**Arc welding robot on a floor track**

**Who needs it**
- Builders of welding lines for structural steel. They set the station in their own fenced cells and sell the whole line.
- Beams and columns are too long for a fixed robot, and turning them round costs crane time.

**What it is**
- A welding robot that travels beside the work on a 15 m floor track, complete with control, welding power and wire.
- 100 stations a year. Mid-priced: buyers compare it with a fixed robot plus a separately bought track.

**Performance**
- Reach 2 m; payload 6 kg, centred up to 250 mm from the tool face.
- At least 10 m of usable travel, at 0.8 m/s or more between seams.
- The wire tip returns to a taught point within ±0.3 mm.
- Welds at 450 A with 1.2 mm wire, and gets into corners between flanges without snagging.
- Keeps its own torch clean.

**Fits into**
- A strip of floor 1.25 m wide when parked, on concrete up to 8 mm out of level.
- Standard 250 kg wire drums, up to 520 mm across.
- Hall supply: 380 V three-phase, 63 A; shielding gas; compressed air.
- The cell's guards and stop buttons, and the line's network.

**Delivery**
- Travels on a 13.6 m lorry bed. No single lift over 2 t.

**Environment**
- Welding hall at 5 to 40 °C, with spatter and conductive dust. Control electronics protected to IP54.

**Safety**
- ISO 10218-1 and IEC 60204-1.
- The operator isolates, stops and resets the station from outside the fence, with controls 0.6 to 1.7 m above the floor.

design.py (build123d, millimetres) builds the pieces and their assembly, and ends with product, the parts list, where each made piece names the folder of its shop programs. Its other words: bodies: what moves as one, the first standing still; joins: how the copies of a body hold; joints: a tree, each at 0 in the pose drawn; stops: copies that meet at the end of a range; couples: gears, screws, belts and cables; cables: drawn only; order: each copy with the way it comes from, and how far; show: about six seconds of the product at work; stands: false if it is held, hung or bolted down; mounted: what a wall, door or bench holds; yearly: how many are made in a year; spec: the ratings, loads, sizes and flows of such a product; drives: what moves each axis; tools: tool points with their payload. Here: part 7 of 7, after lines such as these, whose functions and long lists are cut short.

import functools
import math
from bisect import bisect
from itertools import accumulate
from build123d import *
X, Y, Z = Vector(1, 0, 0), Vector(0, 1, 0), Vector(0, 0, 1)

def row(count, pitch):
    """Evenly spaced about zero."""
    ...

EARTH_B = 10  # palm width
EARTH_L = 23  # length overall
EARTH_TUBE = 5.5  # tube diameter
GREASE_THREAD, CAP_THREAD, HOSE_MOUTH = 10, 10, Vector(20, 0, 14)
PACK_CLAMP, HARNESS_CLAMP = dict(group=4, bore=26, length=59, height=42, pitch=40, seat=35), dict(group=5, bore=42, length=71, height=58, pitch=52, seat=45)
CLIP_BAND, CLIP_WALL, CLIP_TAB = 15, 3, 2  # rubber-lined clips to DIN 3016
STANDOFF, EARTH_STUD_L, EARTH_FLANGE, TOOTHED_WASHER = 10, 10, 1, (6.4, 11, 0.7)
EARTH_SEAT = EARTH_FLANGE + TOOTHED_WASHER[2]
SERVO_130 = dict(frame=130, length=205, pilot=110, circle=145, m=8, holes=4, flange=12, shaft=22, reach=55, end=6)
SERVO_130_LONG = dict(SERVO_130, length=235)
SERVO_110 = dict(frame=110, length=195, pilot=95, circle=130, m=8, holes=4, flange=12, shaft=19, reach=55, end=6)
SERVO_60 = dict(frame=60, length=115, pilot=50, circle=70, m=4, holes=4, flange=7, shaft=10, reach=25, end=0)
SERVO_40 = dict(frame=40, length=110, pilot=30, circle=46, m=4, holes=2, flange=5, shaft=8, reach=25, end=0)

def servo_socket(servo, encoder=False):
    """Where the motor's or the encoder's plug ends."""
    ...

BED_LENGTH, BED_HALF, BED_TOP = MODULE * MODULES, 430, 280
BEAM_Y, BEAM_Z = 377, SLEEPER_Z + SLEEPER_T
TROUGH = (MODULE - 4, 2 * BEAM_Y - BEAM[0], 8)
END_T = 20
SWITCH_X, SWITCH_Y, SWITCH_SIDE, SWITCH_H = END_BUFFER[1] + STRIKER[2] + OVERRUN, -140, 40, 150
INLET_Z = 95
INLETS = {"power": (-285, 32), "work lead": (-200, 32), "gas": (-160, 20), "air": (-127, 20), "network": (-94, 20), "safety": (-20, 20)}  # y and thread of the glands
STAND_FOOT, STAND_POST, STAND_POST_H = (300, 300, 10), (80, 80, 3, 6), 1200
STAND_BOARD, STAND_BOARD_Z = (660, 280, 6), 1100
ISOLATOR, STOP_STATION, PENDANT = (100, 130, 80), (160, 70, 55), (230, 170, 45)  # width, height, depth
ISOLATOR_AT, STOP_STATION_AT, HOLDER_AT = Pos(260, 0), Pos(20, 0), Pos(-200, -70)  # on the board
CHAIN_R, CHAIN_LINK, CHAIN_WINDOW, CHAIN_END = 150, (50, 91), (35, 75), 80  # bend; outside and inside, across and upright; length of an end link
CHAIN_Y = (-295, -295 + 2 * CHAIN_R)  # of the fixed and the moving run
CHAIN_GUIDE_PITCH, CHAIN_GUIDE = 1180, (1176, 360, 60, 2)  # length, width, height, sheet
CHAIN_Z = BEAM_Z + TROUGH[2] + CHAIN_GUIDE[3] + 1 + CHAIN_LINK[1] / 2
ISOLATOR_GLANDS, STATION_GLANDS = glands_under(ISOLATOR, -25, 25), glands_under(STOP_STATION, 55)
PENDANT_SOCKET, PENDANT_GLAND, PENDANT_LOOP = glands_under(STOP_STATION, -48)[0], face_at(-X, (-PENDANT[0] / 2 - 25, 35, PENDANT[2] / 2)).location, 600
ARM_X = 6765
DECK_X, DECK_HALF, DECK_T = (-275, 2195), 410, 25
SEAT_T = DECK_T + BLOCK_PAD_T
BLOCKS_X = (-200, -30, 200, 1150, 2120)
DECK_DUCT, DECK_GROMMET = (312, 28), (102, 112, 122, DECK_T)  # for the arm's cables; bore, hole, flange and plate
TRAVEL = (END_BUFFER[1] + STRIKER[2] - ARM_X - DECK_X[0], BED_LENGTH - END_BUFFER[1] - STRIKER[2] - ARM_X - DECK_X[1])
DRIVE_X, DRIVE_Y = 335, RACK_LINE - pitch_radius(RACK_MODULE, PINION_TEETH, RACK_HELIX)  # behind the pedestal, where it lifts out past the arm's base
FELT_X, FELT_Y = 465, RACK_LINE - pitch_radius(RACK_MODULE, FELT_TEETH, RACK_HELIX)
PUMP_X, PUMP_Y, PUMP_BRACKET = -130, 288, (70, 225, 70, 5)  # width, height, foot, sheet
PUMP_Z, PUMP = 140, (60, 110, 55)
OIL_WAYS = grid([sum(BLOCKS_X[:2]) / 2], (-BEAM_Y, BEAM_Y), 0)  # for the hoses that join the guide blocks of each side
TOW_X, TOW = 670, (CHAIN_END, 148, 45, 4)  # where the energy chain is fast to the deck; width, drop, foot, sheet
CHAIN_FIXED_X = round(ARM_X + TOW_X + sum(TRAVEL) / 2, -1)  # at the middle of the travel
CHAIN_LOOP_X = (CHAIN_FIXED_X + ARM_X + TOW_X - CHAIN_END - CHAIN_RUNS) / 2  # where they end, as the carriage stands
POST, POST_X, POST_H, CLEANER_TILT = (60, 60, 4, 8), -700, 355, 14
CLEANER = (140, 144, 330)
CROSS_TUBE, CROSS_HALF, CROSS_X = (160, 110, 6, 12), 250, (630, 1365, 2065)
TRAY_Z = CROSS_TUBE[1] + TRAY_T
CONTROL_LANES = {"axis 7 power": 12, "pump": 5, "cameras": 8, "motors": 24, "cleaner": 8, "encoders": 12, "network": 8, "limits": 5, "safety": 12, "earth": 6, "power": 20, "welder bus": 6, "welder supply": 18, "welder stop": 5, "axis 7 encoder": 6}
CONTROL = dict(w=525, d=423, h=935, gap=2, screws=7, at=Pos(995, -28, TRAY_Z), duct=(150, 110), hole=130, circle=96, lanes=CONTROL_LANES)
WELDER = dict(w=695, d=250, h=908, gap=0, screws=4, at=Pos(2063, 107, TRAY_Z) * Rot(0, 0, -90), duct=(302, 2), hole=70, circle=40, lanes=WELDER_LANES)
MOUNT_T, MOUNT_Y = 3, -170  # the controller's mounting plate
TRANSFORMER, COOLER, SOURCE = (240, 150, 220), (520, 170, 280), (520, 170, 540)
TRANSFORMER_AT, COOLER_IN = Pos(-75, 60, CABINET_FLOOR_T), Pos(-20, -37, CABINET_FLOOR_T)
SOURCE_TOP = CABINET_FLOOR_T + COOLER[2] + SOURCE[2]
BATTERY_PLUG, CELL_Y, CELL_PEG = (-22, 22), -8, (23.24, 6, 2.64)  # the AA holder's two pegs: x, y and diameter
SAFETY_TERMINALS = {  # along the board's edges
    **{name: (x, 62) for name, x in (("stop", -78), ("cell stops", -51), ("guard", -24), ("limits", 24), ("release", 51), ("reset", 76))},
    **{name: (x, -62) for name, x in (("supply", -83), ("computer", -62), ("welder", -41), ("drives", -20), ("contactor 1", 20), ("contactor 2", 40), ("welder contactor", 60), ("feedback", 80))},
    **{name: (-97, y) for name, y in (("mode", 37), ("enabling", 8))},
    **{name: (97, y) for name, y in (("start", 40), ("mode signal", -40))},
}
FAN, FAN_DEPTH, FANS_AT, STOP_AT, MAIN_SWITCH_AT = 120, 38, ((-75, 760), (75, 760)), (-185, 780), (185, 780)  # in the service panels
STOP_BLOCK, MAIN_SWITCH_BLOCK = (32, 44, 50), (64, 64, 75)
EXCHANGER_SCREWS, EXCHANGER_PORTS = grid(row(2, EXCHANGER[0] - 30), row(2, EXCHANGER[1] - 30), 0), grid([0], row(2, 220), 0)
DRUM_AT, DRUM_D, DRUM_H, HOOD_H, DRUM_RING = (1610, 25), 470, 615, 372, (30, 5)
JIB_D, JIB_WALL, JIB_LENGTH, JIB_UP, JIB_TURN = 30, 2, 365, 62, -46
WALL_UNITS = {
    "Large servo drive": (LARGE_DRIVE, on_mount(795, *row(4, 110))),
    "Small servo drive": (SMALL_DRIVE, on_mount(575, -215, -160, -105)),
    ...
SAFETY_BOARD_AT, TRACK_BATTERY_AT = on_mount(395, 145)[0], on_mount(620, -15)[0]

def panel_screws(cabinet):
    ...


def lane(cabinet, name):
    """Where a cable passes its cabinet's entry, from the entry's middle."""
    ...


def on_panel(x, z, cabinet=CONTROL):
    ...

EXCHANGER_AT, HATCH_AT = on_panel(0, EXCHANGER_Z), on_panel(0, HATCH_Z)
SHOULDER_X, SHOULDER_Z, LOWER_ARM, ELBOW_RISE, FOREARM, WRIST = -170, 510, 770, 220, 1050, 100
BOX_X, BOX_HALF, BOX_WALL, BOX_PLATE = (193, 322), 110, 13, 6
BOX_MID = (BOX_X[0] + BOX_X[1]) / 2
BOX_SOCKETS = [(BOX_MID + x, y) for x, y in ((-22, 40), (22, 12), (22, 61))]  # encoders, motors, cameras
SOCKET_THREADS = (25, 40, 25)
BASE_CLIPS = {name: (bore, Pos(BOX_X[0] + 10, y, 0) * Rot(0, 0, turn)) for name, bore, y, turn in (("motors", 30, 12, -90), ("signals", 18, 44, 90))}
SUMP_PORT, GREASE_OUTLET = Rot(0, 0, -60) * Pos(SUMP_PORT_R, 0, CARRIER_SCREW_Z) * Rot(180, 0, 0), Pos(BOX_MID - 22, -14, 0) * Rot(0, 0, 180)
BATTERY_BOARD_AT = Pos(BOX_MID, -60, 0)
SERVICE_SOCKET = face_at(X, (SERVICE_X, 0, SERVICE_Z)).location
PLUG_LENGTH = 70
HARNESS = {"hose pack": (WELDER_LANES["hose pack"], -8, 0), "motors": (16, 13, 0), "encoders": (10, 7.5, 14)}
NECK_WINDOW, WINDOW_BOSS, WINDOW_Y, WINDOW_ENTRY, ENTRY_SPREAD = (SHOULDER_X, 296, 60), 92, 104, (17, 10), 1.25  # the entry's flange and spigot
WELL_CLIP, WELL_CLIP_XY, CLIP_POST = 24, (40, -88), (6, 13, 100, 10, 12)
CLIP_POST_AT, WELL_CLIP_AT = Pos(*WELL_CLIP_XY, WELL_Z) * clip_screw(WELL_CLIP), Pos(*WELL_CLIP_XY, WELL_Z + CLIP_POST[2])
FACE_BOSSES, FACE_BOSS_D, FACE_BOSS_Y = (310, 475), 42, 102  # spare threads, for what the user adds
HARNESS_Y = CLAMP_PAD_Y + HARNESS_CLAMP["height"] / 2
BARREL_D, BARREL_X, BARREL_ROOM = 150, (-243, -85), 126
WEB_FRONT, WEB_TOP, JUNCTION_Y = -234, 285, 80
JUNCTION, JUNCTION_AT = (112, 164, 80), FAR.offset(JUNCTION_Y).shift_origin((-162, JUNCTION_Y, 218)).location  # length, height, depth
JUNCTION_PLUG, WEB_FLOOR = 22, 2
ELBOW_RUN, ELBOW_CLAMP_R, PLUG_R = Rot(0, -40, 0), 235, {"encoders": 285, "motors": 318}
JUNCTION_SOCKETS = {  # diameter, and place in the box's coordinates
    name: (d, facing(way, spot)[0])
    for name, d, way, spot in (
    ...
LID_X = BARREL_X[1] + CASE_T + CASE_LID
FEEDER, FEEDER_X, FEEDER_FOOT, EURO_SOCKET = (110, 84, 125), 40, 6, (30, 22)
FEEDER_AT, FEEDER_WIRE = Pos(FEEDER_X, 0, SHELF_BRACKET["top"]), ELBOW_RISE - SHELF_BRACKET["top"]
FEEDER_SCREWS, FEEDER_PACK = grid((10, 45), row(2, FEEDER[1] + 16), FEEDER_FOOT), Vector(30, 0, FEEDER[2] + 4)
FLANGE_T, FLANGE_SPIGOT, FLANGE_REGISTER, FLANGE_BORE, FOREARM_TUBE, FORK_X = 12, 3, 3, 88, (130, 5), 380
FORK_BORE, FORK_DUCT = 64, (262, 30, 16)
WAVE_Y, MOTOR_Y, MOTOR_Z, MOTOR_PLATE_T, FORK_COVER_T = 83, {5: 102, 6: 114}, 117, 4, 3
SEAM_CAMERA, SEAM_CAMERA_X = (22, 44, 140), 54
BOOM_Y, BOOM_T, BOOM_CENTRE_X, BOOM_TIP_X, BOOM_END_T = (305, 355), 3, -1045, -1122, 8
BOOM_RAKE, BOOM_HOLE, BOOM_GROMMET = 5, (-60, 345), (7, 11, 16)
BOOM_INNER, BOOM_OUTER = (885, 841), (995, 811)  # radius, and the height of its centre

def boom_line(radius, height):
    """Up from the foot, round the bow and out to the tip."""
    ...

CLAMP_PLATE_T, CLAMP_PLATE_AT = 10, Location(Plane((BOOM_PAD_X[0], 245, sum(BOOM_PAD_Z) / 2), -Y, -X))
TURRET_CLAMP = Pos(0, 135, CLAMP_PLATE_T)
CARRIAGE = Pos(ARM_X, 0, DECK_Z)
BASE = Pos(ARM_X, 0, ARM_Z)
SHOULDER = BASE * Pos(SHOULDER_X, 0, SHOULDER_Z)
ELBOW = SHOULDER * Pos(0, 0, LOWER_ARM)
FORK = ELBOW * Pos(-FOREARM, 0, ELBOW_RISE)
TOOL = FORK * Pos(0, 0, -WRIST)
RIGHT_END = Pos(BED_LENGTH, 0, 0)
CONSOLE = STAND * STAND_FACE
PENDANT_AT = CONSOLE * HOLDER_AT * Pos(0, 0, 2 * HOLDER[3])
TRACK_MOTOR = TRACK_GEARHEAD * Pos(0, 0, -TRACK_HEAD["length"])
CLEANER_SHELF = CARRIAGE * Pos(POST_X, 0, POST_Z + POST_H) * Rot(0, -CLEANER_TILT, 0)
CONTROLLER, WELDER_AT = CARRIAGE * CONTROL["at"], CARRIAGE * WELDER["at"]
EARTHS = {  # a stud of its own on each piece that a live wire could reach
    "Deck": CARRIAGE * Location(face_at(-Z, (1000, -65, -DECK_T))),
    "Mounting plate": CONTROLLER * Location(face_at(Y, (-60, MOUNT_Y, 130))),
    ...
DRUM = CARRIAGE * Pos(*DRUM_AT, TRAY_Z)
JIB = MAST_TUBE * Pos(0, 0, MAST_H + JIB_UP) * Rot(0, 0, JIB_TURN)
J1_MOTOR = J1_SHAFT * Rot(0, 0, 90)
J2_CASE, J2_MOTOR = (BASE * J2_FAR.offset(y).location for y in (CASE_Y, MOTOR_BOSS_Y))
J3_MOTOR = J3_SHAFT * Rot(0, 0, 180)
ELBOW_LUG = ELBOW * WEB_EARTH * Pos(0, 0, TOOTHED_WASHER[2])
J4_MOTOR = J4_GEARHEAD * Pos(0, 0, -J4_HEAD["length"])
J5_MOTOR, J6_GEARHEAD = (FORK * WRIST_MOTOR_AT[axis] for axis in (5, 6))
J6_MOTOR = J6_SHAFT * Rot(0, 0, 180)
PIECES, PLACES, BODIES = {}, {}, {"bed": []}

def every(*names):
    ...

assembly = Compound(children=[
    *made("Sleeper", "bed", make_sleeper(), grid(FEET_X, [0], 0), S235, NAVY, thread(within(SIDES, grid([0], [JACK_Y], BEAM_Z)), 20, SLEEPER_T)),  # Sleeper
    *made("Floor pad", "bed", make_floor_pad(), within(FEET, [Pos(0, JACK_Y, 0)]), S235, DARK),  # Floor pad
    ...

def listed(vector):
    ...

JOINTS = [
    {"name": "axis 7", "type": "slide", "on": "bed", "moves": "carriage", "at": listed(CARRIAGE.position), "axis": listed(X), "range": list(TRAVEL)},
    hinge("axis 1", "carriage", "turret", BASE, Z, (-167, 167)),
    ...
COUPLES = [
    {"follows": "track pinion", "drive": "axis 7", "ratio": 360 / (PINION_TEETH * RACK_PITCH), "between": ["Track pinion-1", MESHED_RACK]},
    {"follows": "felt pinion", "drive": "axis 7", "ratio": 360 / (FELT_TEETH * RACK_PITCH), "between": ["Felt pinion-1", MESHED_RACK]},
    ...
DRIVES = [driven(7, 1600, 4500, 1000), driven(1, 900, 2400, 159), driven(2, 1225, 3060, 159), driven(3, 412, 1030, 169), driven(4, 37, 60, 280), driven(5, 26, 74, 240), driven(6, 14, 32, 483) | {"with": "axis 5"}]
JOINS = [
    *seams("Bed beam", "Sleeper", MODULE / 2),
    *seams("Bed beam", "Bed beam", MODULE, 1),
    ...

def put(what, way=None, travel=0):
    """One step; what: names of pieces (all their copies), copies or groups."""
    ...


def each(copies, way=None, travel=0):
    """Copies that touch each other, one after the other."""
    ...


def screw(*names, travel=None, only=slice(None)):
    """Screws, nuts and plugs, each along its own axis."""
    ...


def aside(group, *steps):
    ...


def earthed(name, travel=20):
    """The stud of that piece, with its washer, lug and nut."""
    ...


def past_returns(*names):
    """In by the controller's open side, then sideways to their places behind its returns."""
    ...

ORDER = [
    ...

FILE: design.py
    *aside(
        "controller",
        put("Controller floor"),
        put("@controller shell", Z, 30),
        put("@mounting plate", Z, 950),
        each(["@panel rail-1", "@panel rail-2"], Y, 30),
        put("Controller lid", Z, 30),
        put("Controller cable entry", -Z, 30),
    ),
    *aside("welder", put("Welder floor"), put("@welder shell", Z, 30), put("Air baffle", Z, 100), put("Welder lid", Z, 30), put("Welder cable entry", -Z, 30)),
    *put("@controller", Z, 120),
    *put("@welder", Z, 120),
    *[{"put": every("Cabinet screw")[4 * k : 4 * k + 4], "path": [listed(Z * 120), listed(way * 400)]} for k, way in enumerate((Y, X))],
    *past_returns(*WALL_UNITS),
    *screw("Unit screw", travel=420),
    *screw("Battery board standoff", travel=420, only=slice(4, None)),
    *put("Battery board-2", Y, 420),
    *[step for name in ("Safety board standoff", "Safety board", "Safety board screw") for step in past_returns(name)],
    *screw("Battery board screw", travel=420, only=slice(4, None)),
    {"put": ["Transformer-1"], "path": [listed(Z * 100), listed(Y * 300)]},
    {"put": ["Water cooler-1"], "path": [listed(Z * 100), listed(X * 300)]},
    {"put": every("Foot screw")[:4], "path": [listed(Z * 240), listed(Y * 300)]},
    {"put": every("Foot screw")[4:], "path": [listed(Z * 120), listed(X * 300)]},
    *put("Power source", X, 300),
    {"put": every("Source screw"), "path": [listed(Z * 20), listed(X * 300)]},

    *aside(
        "controller panel",
        put("Controller panel"),
        earthed("Controller panel"),
        put("Heat exchanger", Y, 20),
        screw("Exchanger screw", "Hatch nut", "Stop button", "Main switch handle"),
        put(["Stop contacts", "Main switch"], -Y, 30),
    ),
    *put("Panel gasket", Y, 20),
    *put("@controller panel", Y, 80),
    *put("Hatch gasket", Y, 20),
    *put("Hatch", Y, 20),
    *screw("Hatch screw"),
    *aside("welder panel", put("Welder panel"), put("Panel baffle", -X, 30), earthed("Welder panel"), put("Fan", -X, 20), screw("Fan screw")),
    {"put": ["@welder panel"], "path": [listed(X * 100), listed(Z * 950)]},
    {"put": every("Panel screw")[: len(panel_screws(CONTROL))], "path": [listed(Y * 150), listed(Z * 950)]},
    *screw("Panel screw", only=slice(len(panel_screws(CONTROL)), None)),
    *put("Wire drum", Z, 1000),
    *screw("Drum screw"),
    *put("Drum hood", Z, 40),
]

# ---------------------------------------------------------------- cables


def on(body, frame, *points):
    """Corners of a cable's way, (x, y, z) or (x, y, z, bend radius), in a frame that moves with body."""
    return [(body, (frame * Pos(*p[:3])).position, *p[3:]) for p in map(tuple, points)]


def cable(d, finish, *corners):
    """Straight from corner to corner, and bent round each at three diameters or more. A corner on two bodies is a free bow between them."""
    ways = [(b[1] - a[1]).normalized() for a, b in zip(corners, corners[1:])]
    through = [(corners[0][0], corners[0][1], ways[0])]
    for (body, point, *radius), before, after in zip(corners[1:], ways, ways[1:]):
        reach = max(radius or [3.1 * d]) * math.tan(math.radians(before.get_angle(after)) / 2)
        first, second = body if isinstance(body, tuple) else (body, body)
        through += [(first, point - before * reach, before), (second, point + after * reach, after)] if reach > 0.5 else [(first, point, after)]
    through.append((corners[-1][0], corners[-1][1], ways[-1]))
    return {"d": d, "finish": finish, "through": [[body, [round(v, 1) for v in point], listed(way)] for body, point, way in through]}


def plug(body, motor_at, servo, encoder, out):
    """The last two corners of a motor's lead."""
    socket_at = servo_socket(servo, encoder)
    return on(body, motor_at, socket_at + X * out, socket_at)


def terminal(name, k=0, dx=0):
    """On the front of a unit in the controller."""
    size, places = WALL_UNITS[name]
    return places[k].position + Vector(dx, size[2], -size[1] / 4)


def in_controller(*points):
    return on("carriage", CONTROLLER, *points)


def jumper(d, a, b, plane, drop=0):
    """A wire in the controller from terminal to terminal, which runs across at y = plane; drop: how far it falls straight at the end."""
    return cable(d, BLACK_SHEATH, *in_controller(a, (a.X, plane, a.Z), *[(b.X, plane, b.Z + drop)] * bool(drop), (b.X, plane, b.Z), b))


def down_duct(name, under, start, drop=110):
    """From a terminal in the controller down through the floor's entry, to a level under the deck."""
    spot = Vector(CONTROL["duct"]) + lane(CONTROL, name)
    return in_controller(start, (start.X, spot.Y, start.Z), (spot.X, spot.Y, start.Z - drop), (spot.X, spot.Y, under - TRAY_Z))


def down_welder(name, start_z, lane_y, under):
    """From the power source down into the rear cross tube, out at its far end and down through the deck."""
    side = lane(WELDER, name)
    x, y, _ = Vector(WELDER["duct"]) + side
    z, out = 55 - side.X, CROSS_HALF + 45 + side.Y
    inside = on("carriage", WELDER_AT, (COOLER_IN.position.X + COOLER[0] / 2, y, start_z), (x, y, start_z), (x, y, z - TRAY_Z))
    return inside + on("carriage", CARRIAGE, (CROSS_X[2] + side.Y, out, z), (1930, out - 10, z), (1660, lane_y, under))


# Each line's diameter, its place across and upright in the chain, and its y on the trough's floor
CHAIN_LANES = {"power": (20, 0, -27, -305), "work lead": (18, 0, -7, -283), "gas": (10, -6, 9, -265), "air": (8, -6, 21, -252), "network": (8, 6, 21, -240), "safety": (12, 7, 9, -228), "limits": (5, 0, 31, -216)}
BED = Pos(0, 0, 0)


def chain_way(side, up, beyond):
    """From the fixed end round the loop to the moving end, and so far beyond each end link's middle."""
    (fixed, moving), r, z = CHAIN_Y, CHAIN_R - side, CHAIN_Z + up
    loop = on("carriage", BED, *[(CHAIN_LOOP_X - r, y, z, r - 0.1) for y in (fixed + side, moving - side)], (ARM_X + TOW_X + beyond, moving - side, z))
    return on("bed", BED, (CHAIN_FIXED_X + beyond, fixed + side, z)) + loop


def chain(name):
    """Along the trough's floor and through the chain."""
    d, side, up, y = CHAIN_LANES[name]
    z = BEAM_Z + TROUGH[2] + CHAIN_GUIDE[3] + d / 2
    return on("bed", BED, (BED_LENGTH - SWITCH_X + 70 - 250 * (name == "limits"), y, z), (CHAIN_FIXED_X + 450, y, z)) + chain_way(side, up, 130)


def from_stand(mouth, d):
    """The first two corners of a line that drops from a gland on the operator's stand."""
    start = (CONSOLE * mouth).position
    return on("bed", BED, start, (start.X, start.Y, STAND_FOOT[2] + d / 2 + 1))


STAND_LINES = {"power": ISOLATOR_AT * ISOLATOR_GLANDS[0], "safety": STOP_STATION_AT * STATION_GLANDS[0]}


def supply(name, *onward):
    d, y = CHAIN_LANES[name][0], INLETS[name][0]
    outside = from_stand(STAND_LINES[name], d) + on("bed", RIGHT_END, (450, y, d / 2 + 1)) if name in STAND_LINES else []
    return cable(d, BLACK_SHEATH, *outside, *on("bed", RIGHT_END, (END_T + 60, y, INLET_Z), (-120, y, INLET_Z)), *chain(name), *onward)


LUG_MOUTH = Vector(EARTH_L - EARTH_B / 2, 0, EARTH_TUBE / 2)


def to_lug(name, out=30):
    """The last two corners of an earth wire."""
    return on("carriage", EARTHS[name] * Pos(0, 0, EARTH_SEAT), LUG_MOUTH + X * out, LUG_MOUTH)


def to_cleaner(y, z):
    """Forward under the deck, and up behind the cleaner's bracket."""
    return on("carriage", CARRIAGE, (800, y + 50, -45), (-305, y + 50, -45), (-305, y, 110), (POST_X + 20, y, 110), (POST_X + 20, y, 330)) + on("carriage", CLEANER_SHELF, (z, 110, -40), (z, 110, 60), (z, CLEANER[1] / 2, 60))


def to_socket(k, under):
    """Under the deck, up through it and into a plug on the arm's base."""
    (x, y), shift = BOX_SOCKETS[k], DECK_DUCT[0] - BOX_MID
    return on("carriage", CARRIAGE, (TOW_X + 130, y, under), (x + shift, y, under), (x + shift, y, 40)) + on("carriage", BASE, (x, y, -140), (x, y, -BOX_PLATE - PLUG_LENGTH))


# Each line through axis 1: its socket, its clip in the base and its place there (across and up), and its place in the tube. All are
# cables for 360 degrees of twist a metre, and have 0.53 m or more from clip to clip for the axis's 167
AXIS_1_LINES = {
    "motors": (1, "motors", (0, -7), (4, 15.5)),
    "axis 1 power": (1, "motors", (-6, 6), (12, -12)),
    "axis 2 power": (1, "motors", (6, 6), (16.5, 7)),
    "encoders": (0, "signals", (0, -4), (-1, -18)),
    "axis 1 encoder": (0, "signals", (-5.5, 2), (20, -4)),
    "axis 2 encoder": (0, "signals", (0, 6), (12.5, -2)),
    "scanner": (2, "signals", (5.5, 2), (6, 0)),
}
PACK_IN_TUBE, PACK_BEND, TUBE_TURN_Z = (-11.5, 0), 79, 313
IN_NECK = {"hose pack": (0, PACK_BEND), "motors": (24, 55), "encoders": (14, 60)}  # each line's y in the turret's neck, and its bend toward the entry


def up_axis_1(name, top):
    """From a socket through its clip, across the base and up the tube."""
    k, clip, (u, v), (x, y) = AXIS_1_LINES[name]
    bore, place = BASE_CLIPS[clip]
    eye, (socket_x, socket_y) = place.position + Vector(0, u, bore / 2 + CLIP_WALL + v), BOX_SOCKETS[k]
    lead = [(socket_x + 2 - SOCKET_THREADS[k] / 2, socket_y, eye.Z), (232, socket_y - 2, eye.Z), eye + X * 14] if name == "scanner" else [(socket_x + 4 - SOCKET_THREADS[k] / 2, eye.Y, eye.Z)]
    return on("carriage", BASE, *lead, (*(eye - X * 40), 120), (x, y, 5), (x, y, 120)) + on("turret", BASE, (x, y, top))


def through_well_clip(name, u, v, out):
    eye = WELL_CLIP_AT.position + Vector(u, 0, WELL_CLIP / 2 + CLIP_WALL + v)
    return up_axis_1(name, eye.Z) + on("turret", BASE, eye + Y * 28, eye - Y * out)


def up_lower_arm(name):
    """Out of the turret's neck, and from clamp to clamp in a bow over axis 2 and another over axis 3. The bows are longer than the straight
    way, bend to no less than three diameters at the ends of the ranges, and stay 25 from the boom."""
    _, u, v = HARNESS[name]
    x, z = NECK_WINDOW[0] + ENTRY_SPREAD * u, NECK_WINDOW[1] + ENTRY_SPREAD * v
    eye, y = (CLAMP_PLATE_AT * TURRET_CLAMP * Pos(v, 0, HARNESS_CLAMP["height"] / 2 - u)).position, HARNESS_Y - v
    return [
        *on("turret", BASE, (x, IN_NECK[name][0], z, IN_NECK[name][1]), (x, eye.Y, z), eye - Z * 10, eye + Z * 32),
        *on(("turret", "lower arm"), SHOULDER, (u + 85, y + 5, 105, 380)),
        *on("lower arm", SHOULDER, (u, y, FACE_BOSSES[0] - 35), (u, y, FACE_BOSSES[1] + 35)),
        *on(("lower arm", "elbow"), ELBOW, (u + 105, y, 20, 255)),
        *on("elbow", ELBOW * ELBOW_RUN, (u, y, ELBOW_CLAMP_R - 35)),
    ]


def to_junction(name):
    _, u, v = HARNESS[name]
    return up_axis_1(name, TUBE_TURN_Z + 1.5 * v) + up_lower_arm(name) + from_junction(name, HARNESS_Y - v - JUNCTION_Y - JUNCTION[2] - JUNCTION_PLUG)[::-1]


def from_junction(name, out, u=0, v=0):
    """The first two corners of a lead that leaves a plug of the junction box."""
    return on("elbow", ELBOW * JUNCTION_AT * JUNCTION_SOCKETS[name][1], (u, v, JUNCTION_PLUG), (u, v, JUNCTION_PLUG + out))


def up_forearm(u, v):
    """From the junction box round the gear case and through axis 4, beside the torch cable."""
    start = from_junction("wrist", LID_X + 109 + u, v, u)
    (x, _, z), y = (ELBOW.inverse() * Pos(start[1][1])).position, 17 - u
    return start + on("elbow", ELBOW, (x, y, z), (BARREL_X[1], y, z)) + on("forearm", FORK, (FORK_X - 40, y, z - ELBOW_RISE))


def wrist_lead(u, v, motor_at, encoder):
    x, y = FORK_DUCT[0] + u, FORK_DUCT[1] + v
    out = abs(x - (FORK.inverse() * motor_at * Pos(servo_socket(SERVO_40, encoder))).position.X)
    return cable(4, GREY_SHEATH, *up_forearm(u, v), *on("forearm", FORK, (x, y, 10), (x, y, MOTOR_Z - 14)), *plug("forearm", motor_at, SERVO_40, encoder, out))


def oil_hose(*points):
    return cable(4, "clear", *on("carriage", CARRIAGE, *points))


def over_wrist(x, y, z):
    return on("forearm", FORK, (FORK_X - 50, y, 0)) + on("wrist", FORK, (120, y, z), (x, y, z), (x, y, -40))


BLACK_SHEATH, GREY_SHEATH, EARTH_SHEATH = "black rubber", "#d8d8d8 plastic", "#8fb82e plastic"
STOP_BACK, SWITCH_BACK = (on_panel(*at).position - Y * size[2] for at, size in ((STOP_AT, STOP_BLOCK), (MAIN_SWITCH_AT, MAIN_SWITCH_BLOCK)))
TRANSFORMER_TOP = TRANSFORMER_AT.position + Z * TRANSFORMER[2]
BOARD = {name: (SAFETY_BOARD_AT * Pos(x, y, STANDOFF + 12)).position for name, (x, y) in SAFETY_TERMINALS.items()}
DRIVE_TERMINALS = [terminal(name, k) for name in ("Large servo drive", "Small servo drive") for k in range(len(WALL_UNITS[name][1]))]  # axes 1, 2, 3, 7, 4, 5, 6
STRIP, MOTOR_STRIP, COMPUTER_PORT, FUSED = (terminal(name) for name in ("Terminal strip", "Motor terminals", "Motion computer", "Circuit protector"))
EXCHANGER_BACK = (EXCHANGER_AT * EXCHANGER_PORTS[0] * Pos(0, 0, 20)).position
PUMP_OUTLET, OIL_Z = Vector(PUMP_X + 30, PUMP_Y, PUMP_Z - PUMP[1] / 2), -SEAT_T - 11
BOOM_MIDDLE, BOOM_MID_Y = boom_line(*[(a + b) / 2 for a, b in zip(BOOM_INNER, BOOM_OUTER)]), sum(BOOM_Y) / 2
JIB_EYE = (JIB * Pos(JIB_LENGTH, 0, 0)).position

# Supply rails, and what hangs on them:
# - 380 V three-phase, 46 A, with earth, 4 x 10 mm2: isolator on the operator's stand, chain, main switch; by the 40 A breaker, the welder's contactor
#   and 4 x 10 mm2 to the power source, which feeds its cooler and the welder's fans; by a 20 A breaker and the filter to the transformer.
# - 200 V three-phase, 18 A: transformer, 20 A breaker, two contactors in series, seven drives. The large drives (54 A peak) run axes 1, 2, 3 and 7,
#   the small ones (9 A peak) axes 4, 5 and 6. Each drive feeds its motor and its 24 V brake by one lead, and reads its encoder by another.
#   Axis 7 has leads of its own; the arm's go by motor terminals and terminal strip to the base's connectors, and those of axes 3 to 6 on to the
#   elbow's junction box. Axes 1, 2 and 7 have 2.5 mm2 cores, axis 3 has 1.5, the wrist and the brakes 0.5.
# - 24 V, 12 A of 14.6: supply (fed before the contactors) to the circuit protector. Its channels: motion computer, which switches oil pump and
#   torch cleaner, 4 A; drives, 4 A; brakes, through the fourth pole of both contactors, 6 A; safety board, 3 A; heat exchanger, 2 A; and by the
#   strip 2 A for the cameras, 1 A for the pendant, and 1 A for overtravel switches and collision sensor, whose lead lies in the torch cable.
#   The service socket on the base reaches the six brakes, to free the arm by hand.
# - 3.6 V: a battery board in the base, to the arm's encoders, and one in the controller, to the encoder lead of axis 7.
# - Stop circuit, two channels in series through the controller's button, the stop station and the pendant, the cell's guards and the overtravel
#   switches, to the safety board. A break takes the drives' torque off, lets the brakes fall, opens all three contactors, stops the power
#   source and tells the computer. Only the reset or start button starts it again, and only if every contactor has opened. The key at the stop station
#   bridges the overtravel switches while it is held, so that the carriage can be jogged back; the computer then allows no other move.
#   The pendant's mode key (ISO 10218-1) puts into both channels either the guards (automatic) or its enabling switch (teach); turning it
#   breaks the chain. Its third pole tells the computer, which in teach holds the torch to 250 mm/s and allows no arc, and feeds
#   either the stand's reset button or the pendant's start button. The chain's safety cable has 36 cores of 0.25 mm2.
# - Earth: main switch to the strip's earth bar, and from there to the studs of mounting plate, panel and deck; the welder's come by its supply
#   cable, the motors' by their leads, the elbow's by the arm's harness and the junction.
# - Welding current 500 A: power source, hose pack, feeder, torch cable, arc; back by the work lead through the chain. The hose pack has a
#   water-cooled lead, and with it the cooling water, the gas and the feeder's 42 V; it is in one length from source to feeder.
# - Gas goes from the bed end by the chain to the power source, air to the torch cleaner, wire from the drum by its conduit to the feeder.
CABLES = [
    *[cable(CHAIN_LINK[0], "black plastic", *chain_way(0, up, -CHAIN_END / 2)) for up in row(2, CHAIN_LINK[1] - CHAIN_LINK[0])],
    cable(20, BLACK_SHEATH, *on("bed", CONSOLE * ISOLATOR_AT * ISOLATOR_GLANDS[1], (0, 0, STAND_BOARD_Z - ISOLATOR[1]), (0, 0, 0))),  # from the hall
    cable(
        10,
        BLACK_SHEATH,
        *on("bed", CONSOLE * STOP_STATION_AT * PENDANT_SOCKET, (0, 0, 0), (0, 0, PENDANT_LOOP, 150)),
        *on("bed", PENDANT_AT * Pos(PENDANT_GLAND.position), (-60, -PENDANT_LOOP, 0, 150), (-60, 0, 0, 50), (0, 0, 0)),
    ),
    supply("power", *on("carriage", CARRIAGE, (980, 10, -90)), *down_duct("power", -90, SWITCH_BACK)[::-1]),
    supply("network", *down_duct("network", -95, COMPUTER_PORT - X * 45, 90)[::-1]),
    supply("safety", *down_duct("safety", -100, STRIP - X * 42)[::-1]),
    supply("gas", *on("carriage", CARRIAGE, (1300, 0, -60)), *down_welder("gas", 480, 0, -60)[::-1]),
    supply("work lead", *on("carriage", CARRIAGE, (1300, -25, -75)), *down_welder("work lead", 360, -25, -75)[::-1]),
    supply("air", *on("carriage", CARRIAGE, (880, 108, -45)), *to_cleaner(58, -20)),
    cable(5, BLACK_SHEATH, *on("bed", Pos(0, SWITCH_Y, 0), (SWITCH_X + SWITCH_SIDE / 2, 0, 75), (SWITCH_X + 50, 0, 75), (SWITCH_X + 120, 205, 51), (BED_LENGTH - SWITCH_X - 120, 205, 51), (BED_LENGTH - SWITCH_X - 50, 0, 75), (BED_LENGTH - SWITCH_X - SWITCH_SIDE / 2, 0, 75))),
    cable(5, BLACK_SHEATH, *on("bed", Pos(BED_LENGTH - SWITCH_X, SWITCH_Y, 90), (-SWITCH_SIDE / 2, -10, 0), (-80, -10, 0)), *chain("limits"), *down_duct("limits", -90, STRIP + X * 6)[::-1]),
    jumper(14, SWITCH_BACK - Z * 20, terminal("Welder breaker", 0, 8) + Z * 12, 40),
    jumper(14, terminal("Welder breaker", 0, -8) + Z * 12, terminal("Welder contactor", 0, -9) + Z * 12, -14),
    jumper(10, SWITCH_BACK + Z * 20, terminal("Breaker", 0, -8) + Z * 12, 55),
    jumper(10, terminal("Breaker", 0, 8) + Z * 12, terminal("Mains filter"), -35),
    cable(10, BLACK_SHEATH, *in_controller(terminal("Mains filter", 0, -12), terminal("Mains filter", 0, -12) + Y * 45, TRANSFORMER_TOP + Vector(160, -60, 70), TRANSFORMER_TOP + Vector(60, -40, 70), TRANSFORMER_TOP + Vector(60, -40, 0))),
    cable(10, BLACK_SHEATH, *in_controller(TRANSFORMER_TOP + Y * 50, TRANSFORMER_TOP + Vector(0, 50, 75), terminal("Breaker", 1, 8) + Y * 45, terminal("Breaker", 1, 8))),
    *[jumper(d, terminal("Breaker", 1, dx) + Z * 12, end, -45) for d, dx, end in ((10, -3, terminal("Contactor")), (6, -12, terminal("24 V supply")))],
    jumper(8, terminal("Contactor", 0, 8), terminal("Contactor", 1, 8), -40),
    jumper(8, terminal("Contactor", 1, -8), DRIVE_TERMINALS[0] - Z * 20, 50),
    *[jumper(8, a - Z * 20, b - Z * 20, 40) for a, b in zip(DRIVE_TERMINALS, DRIVE_TERMINALS[1:])],
    *[jumper(10 if k < 3 else 6, a + Z * 20, MOTOR_STRIP + X * (11 * k - 35), 42, 140) for k, a in enumerate(DRIVE_TERMINALS[:3] + DRIVE_TERMINALS[4:])],
    jumper(8, MOTOR_STRIP - X * 44, STRIP - X * 30, -90),  # the encoders' cores
    *[jumper(5, COMPUTER_PORT - X * dx, end, 30) for dx, end in ((0, DRIVE_TERMINALS[6]), (15, STRIP + Vector(34, 0, 8)))],
    jumper(6, terminal("24 V supply", 0, 30), FUSED - X * 24, -60),
    *[jumper(4, FUSED + X * (7 * k - 14), end, plane) for k, (end, plane) in enumerate(((DRIVE_TERMINALS[4], 25), (terminal("Contactor", 0, -8), -60), (STRIP + Z * 8, -60), (BOARD["supply"], -70), (COMPUTER_PORT + X * 20, -70), (EXCHANGER_BACK, 25)))],
    jumper(4, terminal("Contactor", 1) - Z * 10, DRIVE_TERMINALS[5], 25),  # to the brakes' outputs
    jumper(4, (TRACK_BATTERY_AT * Pos(*BATTERY_PLUG, STANDOFF + 12)).position, DRIVE_TERMINALS[3] + X * 15, 25),
    jumper(5, STOP_BACK, BOARD["stop"], 35),
    *[jumper(5, STRIP + Vector(10 * k - 20, 0, 8), BOARD[name], -100) for k, name in enumerate(("reset", "release", "limits", "guard", "cell stops"))],
    *[jumper(5, STRIP + Vector(10 * k - 20, 0, -2), BOARD[name], -92) for k, name in enumerate(("mode signal", "start", "enabling", "mode"))],
    *[jumper(4, BOARD[name], end, plane) for name, end, plane in (("contactor 1", terminal("Contactor") + Z * 10, -55), ("contactor 2", terminal("Contactor", 1) + Z * 10, -62), ("feedback", terminal("Contactor", 1) + Z * 16, -50))],
    *[jumper(4, BOARD[name], end, plane) for name, end, plane in (("welder contactor", terminal("Welder contactor", 0, -8) - Z * 4, -42), ("drives", DRIVE_TERMINALS[0] + X * 15, 25), ("computer", COMPUTER_PORT + X * 10, -72))],
    *[jumper(4, terminal("Contactor", 1, dx) + Z * 16, end, -42) for dx, end in ((-9, terminal("Contactor") + Z * 16), (9, terminal("Welder contactor", 0, 2) - Z * 4))],  # the mirror contacts
    jumper(6, SWITCH_BACK + X * 20, STRIP + Vector(44, 0, -7), 25) | {"finish": EARTH_SHEATH},
    cable(4, EARTH_SHEATH, *in_controller(STRIP + Vector(30, 0, -7), STRIP + Vector(30, 30, -7), (20, MOUNT_Y + 75, 130)), *to_lug("Mounting plate")),
    cable(4, EARTH_SHEATH, *in_controller(STRIP + Vector(20, 0, -7), STRIP + Vector(20, 60, -7), (70, 170, 390)), *to_lug("Controller panel")),
    cable(6, EARTH_SHEATH, *down_duct("earth", -60, STRIP + Vector(10, 0, -7)), *to_lug("Deck", 60)),
    *[cable(4, EARTH_SHEATH, *on("carriage", WELDER_AT, (COOLER_IN.position.X + SOURCE[0] / 2, y, 740), (290, y, 740)), *to_lug(name)) for name, y in (("Welder shell", -60), ("Welder panel", 40))],
    *[cable(CONTROL_LANES[name], BLACK_SHEATH, *down_duct(name, under, start), *to_socket(k, under)) for name, k, start, under in (("encoders", 0, STRIP + X * 20, -48), ("motors", 1, MOTOR_STRIP + X * 35, -73), ("cameras", 2, STRIP + X * 30, -55))],
    *[
        cable(CONTROL_LANES[name], BLACK_SHEATH, *down_duct(name, under, start, drop), *down_welder(name, z, y, under)[::-1])
        for name, start, drop, z, y, under in (("welder supply", terminal("Welder contactor", 0, 8) + Z * 10, 0, 540, 40, -70), ("welder bus", COMPUTER_PORT + X * 57, 110, 600, 100, -45), ("welder stop", BOARD["welder"], 110, 630, 80, -45))
    ],
    *[cable(8, BLACK_SHEATH, *on("carriage", WELDER_AT * COOLER_IN, *[(COOLER[0] / 2 + x, y, COOLER[2] + z) for x, z in ((0, 70), (45, 70), (45, -70), (0, -70))])) for y in (-70, -55, -40)],  # the cooler's lead, flow and return
    *[cable(3, BLACK_SHEATH, *on("carriage", WELDER_AT, (x, 30, SOURCE_TOP), (x, 30, SOURCE_TOP + 25), (x, 75, SOURCE_TOP + 25), (x, 75, z), (x, WELDER["d"] / 2 - FAN_DEPTH, z))) for x, z in FANS_AT],
    *[
        cable(CONTROL_LANES[name], BLACK_SHEATH, *down_duct(name, under, DRIVE_TERMINALS[3] + Z * dz), *on("carriage", CARRIAGE, (TOW_X + 130, y, under), (DECK_DUCT[0] + x, y, under), (DECK_DUCT[0] + x, y, 60), (DRIVE_X + 140, 150, 130)), *plug("carriage", TRACK_MOTOR, SERVO_130, encoder, 60))
        for name, dz, under, x, y, encoder in (("axis 7 power", 0, -50, 36, 40, False), ("axis 7 encoder", 20, -36, 0, -14, True))
    ],
    cable(5, BLACK_SHEATH, *down_duct("pump", -40, COMPUTER_PORT + X * 45), *on("carriage", CARRIAGE, (-300, 130, -40), (-300, 130, 130), (PUMP_X + 30, 215, 130), (PUMP_X + 30, PUMP_Y - PUMP[0] / 2, 130))),
    cable(8, BLACK_SHEATH, *down_duct("cleaner", -50, COMPUTER_PORT + X * 30), *to_cleaner(45, 20)),
    oil_hose(PUMP_OUTLET, (PUMP_OUTLET.X, PUMP_Y, 50), (PUMP_OUTLET.X, 175, 50), (FELT_X, 175, 50), (FELT_X, FELT_Y, 50), (FELT_X, FELT_Y, -10)),
    oil_hose(PUMP_OUTLET + Y * 12, (PUMP_OUTLET.X, PUMP_Y + 12, 22), OIL_WAYS[1].position + Z * 22, OIL_WAYS[1].position + Z * OIL_Z),
    oil_hose(PUMP_OUTLET - Y * 12, (PUMP_OUTLET.X, PUMP_Y - 12, 45), (PUMP_OUTLET.X, 240, 45), (-260, 240, 45), (-260, -290, 22), OIL_WAYS[0].position + Z * 22, OIL_WAYS[0].position + Z * OIL_Z),
    *[oil_hose((a + 60, y, OIL_Z), (b - 60, y, OIL_Z)) for a, b in zip(BLOCKS_X, BLOCKS_X[1:]) for y in (-BEAM_Y, BEAM_Y)],
    cable(6, BLACK_SHEATH, *on("carriage", BASE * SERVICE_SOCKET, (0, 0, -28), (0, 0, -55)), *on("carriage", BASE, (BOX_SOCKETS[1][0] - 8, BOX_SOCKETS[1][1], 26))),
    cable(4, BLACK_SHEATH, *on("carriage", BASE * BATTERY_BOARD_AT, (*BATTERY_PLUG, STANDOFF + 12), (*BATTERY_PLUG, 45), (-22, BOX_SOCKETS[0][1] + 60, 45), (-22, BOX_SOCKETS[0][1] + 60, 26))),
    cable(8, "clear", *on("carriage", BASE * SUMP_PORT, HOSE_MOUTH, HOSE_MOUTH + X * 40), *on("carriage", BASE * GREASE_OUTLET, HOSE_MOUTH + X * 85, HOSE_MOUTH)),  # axis 1's old grease
    cable(12, GREY_SHEATH, *through_well_clip("axis 1 power", 0, -6, 48), *plug("turret", J1_MOTOR, SERVO_130, False, 45)),
    cable(6, GREY_SHEATH, *through_well_clip("axis 1 encoder", 8.5, 0, 32), *plug("turret", J1_MOTOR, SERVO_130, True, 40)),
    cable(12, GREY_SHEATH, *through_well_clip("axis 2 power", 0, 6, 48), *plug("turret", J2_MOTOR, SERVO_130_LONG, False, 75)),
    cable(6, GREY_SHEATH, *through_well_clip("axis 2 encoder", -8.5, 0, 66), *plug("turret", J2_MOTOR, SERVO_130_LONG, True, 45)),
    cable(6, GREY_SHEATH, *up_axis_1("scanner", 280), *on("turret", BASE, (48, 55, 325), (40, 130, 345), (BOOM_HOLE[0], 230, BOOM_HOLE[1]), (BOOM_HOLE[0], BOOM_MID_Y, BOOM_HOLE[1]), (BOOM_MIDDLE[1][0], BOOM_MID_Y, BOOM_MIDDLE[1][1] - 8, 930), (BOOM_TIP_X - BOOM_END_T, BOOM_MID_Y, BOOM_MIDDLE[1][1] - 8))),
    *[cable(HARNESS[name][0], GREY_SHEATH, *to_junction(name)) for name in PLUG_R],  # the encoders' line also serves the seam camera
    cable(
        HARNESS["hose pack"][0],
        GREY_SHEATH,
        *down_welder("hose pack", 420, 175, -75),
        *on("carriage", CARRIAGE, (1000, 175, -75), (560, 110, -75), (290, 100, -75)),
        *on("carriage", CARRIAGE * Pos(0, 0, -DECK_T - PACK_CLAMP["height"] / 2), (190, 0, 0), (*PACK_IN_TUBE, 0), (*PACK_IN_TUBE, 150)),
        *on("turret", BASE, (*PACK_IN_TUBE, TUBE_TURN_Z, PACK_BEND)),
        *up_lower_arm("hose pack"),
        *on("elbow", ELBOW * ELBOW_RUN, (HARNESS["hose pack"][1], HARNESS_Y, 410)),
        *on("elbow", ELBOW * FEEDER_AT, FEEDER_PACK + Z * 95, FEEDER_PACK),
    ),
    cable(4, EARTH_SHEATH, *on("elbow", ELBOW_LUG, LUG_MOUTH, LUG_MOUTH + X * 18), *on("elbow", ELBOW, (-129, JUNCTION_Y + 15, 114), (-129, JUNCTION_Y + 15, 136))),
    cable(10, GREY_SHEATH, *from_junction("axis 3 power", 34), *on("elbow", ELBOW, (-198, -20, 40)), *plug("elbow", J3_MOTOR, SERVO_110, False, 100)),
    cable(5, GREY_SHEATH, *from_junction("axis 3 encoder", 62), *on("elbow", ELBOW, (-176, -20, 30)), *plug("elbow", J3_MOTOR, SERVO_110, True, 60)),
    cable(5, BLACK_SHEATH, *from_junction("axis 4 power", 16), *on("elbow", ELBOW, (-215, 60, 90), (-205, -40, 55)), *plug("elbow", J4_MOTOR, SERVO_60, False, 40)),
    cable(5, BLACK_SHEATH, *from_junction("axis 4 encoder", 16), *on("elbow", ELBOW, (-228, 75, 95), (-235, -40, 60)), *plug("elbow", J4_MOTOR, SERVO_60, True, 40)),
    wrist_lead(-2, 2, J5_MOTOR, False),
    wrist_lead(-2, -2, J5_MOTOR, True),
    wrist_lead(2, 2, J6_MOTOR, False),
    wrist_lead(2, -2, J6_MOTOR, True),
    cable(4, GREY_SHEATH, *up_forearm(0, 0)[:-1], *over_wrist(12, 14, 48), *on("flange", TOOL, (15, 0, -4), (SEAM_CAMERA_X, 0, -8))),
    cable(20, GREY_SHEATH, *on("elbow", ELBOW, (FEEDER_X - EURO_SOCKET[1], 0, ELBOW_RISE), (BARREL_X[1], 0, ELBOW_RISE)), *over_wrist(0, 0, 62), *on("flange", TOOL, (0, 0, -30))),

    cable(  # the wire conduit, which sags by what the arm's whole range takes up
        8,
        "clear",
        *on("carriage", DRUM, (0, 0, DRUM_H + HOOD_H - 25), (0, 0, DRUM_H + HOOD_H + 200, 500)),
        *on("carriage", Pos(JIB_EYE), (0, 0, -200, 500), (0, 0, 360, 170), (-400, 20, 360, 170), (-550, 20, -1000, 220), (-1200, -20, -1000, 220)),
        *on("elbow", ELBOW * FEEDER_AT, (FEEDER[0] + 250, 0, FEEDER_WIRE, 200), (FEEDER[0] + 10, 0, FEEDER_WIRE)),
    ),
]

SHOW = [
    {"move": {"axis 7": -2800, "axis 1": 90, "axis 2": 25, "axis 3": -15, "axis 5": 25}, "seconds": 2},
    {"move": {"axis 2": 45, "axis 3": 10, "axis 4": 30, "axis 5": 40, "axis 6": 60}, "seconds": 1},
    {"move": {"axis 7": -1800, "axis 6": 110}, "seconds": 1.5, "steady": True},
    {"move": {"axis 7": 2600, "axis 1": -80, "axis 2": 15, "axis 3": 10, "axis 4": -30, "axis 5": 10, "axis 6": -110}, "seconds": 2},
]

product = {
    "name": "Rail-mounted seven-axis arc welding robot",
    "yearly": 100,
    "pieces": PIECES,
    "bodies": BODIES,
    "joins": JOINS,
    "joints": JOINTS,
    "stops": [{"joint": "axis 7", "at": at, "between": [f"End buffer-{k}", f"Striker-{j}"]} for at, k, j in zip(TRAVEL, (1, 3), (1, 4))],
    "couples": COUPLES,
    "drives": DRIVES,
    "tools": [{"on": "Tool flange-1", "at": listed(TOOL.position), "payload_kg": 6}],
    "cables": CABLES,
    "order": ORDER,
    "show": SHOW,
    "stands": False,  # it is anchored to the floor
    "mounted": every("Floor pad", "Stand foot", "Anchor stud"),
    "spec": {"grams": 4150000, "volts": 380},
}
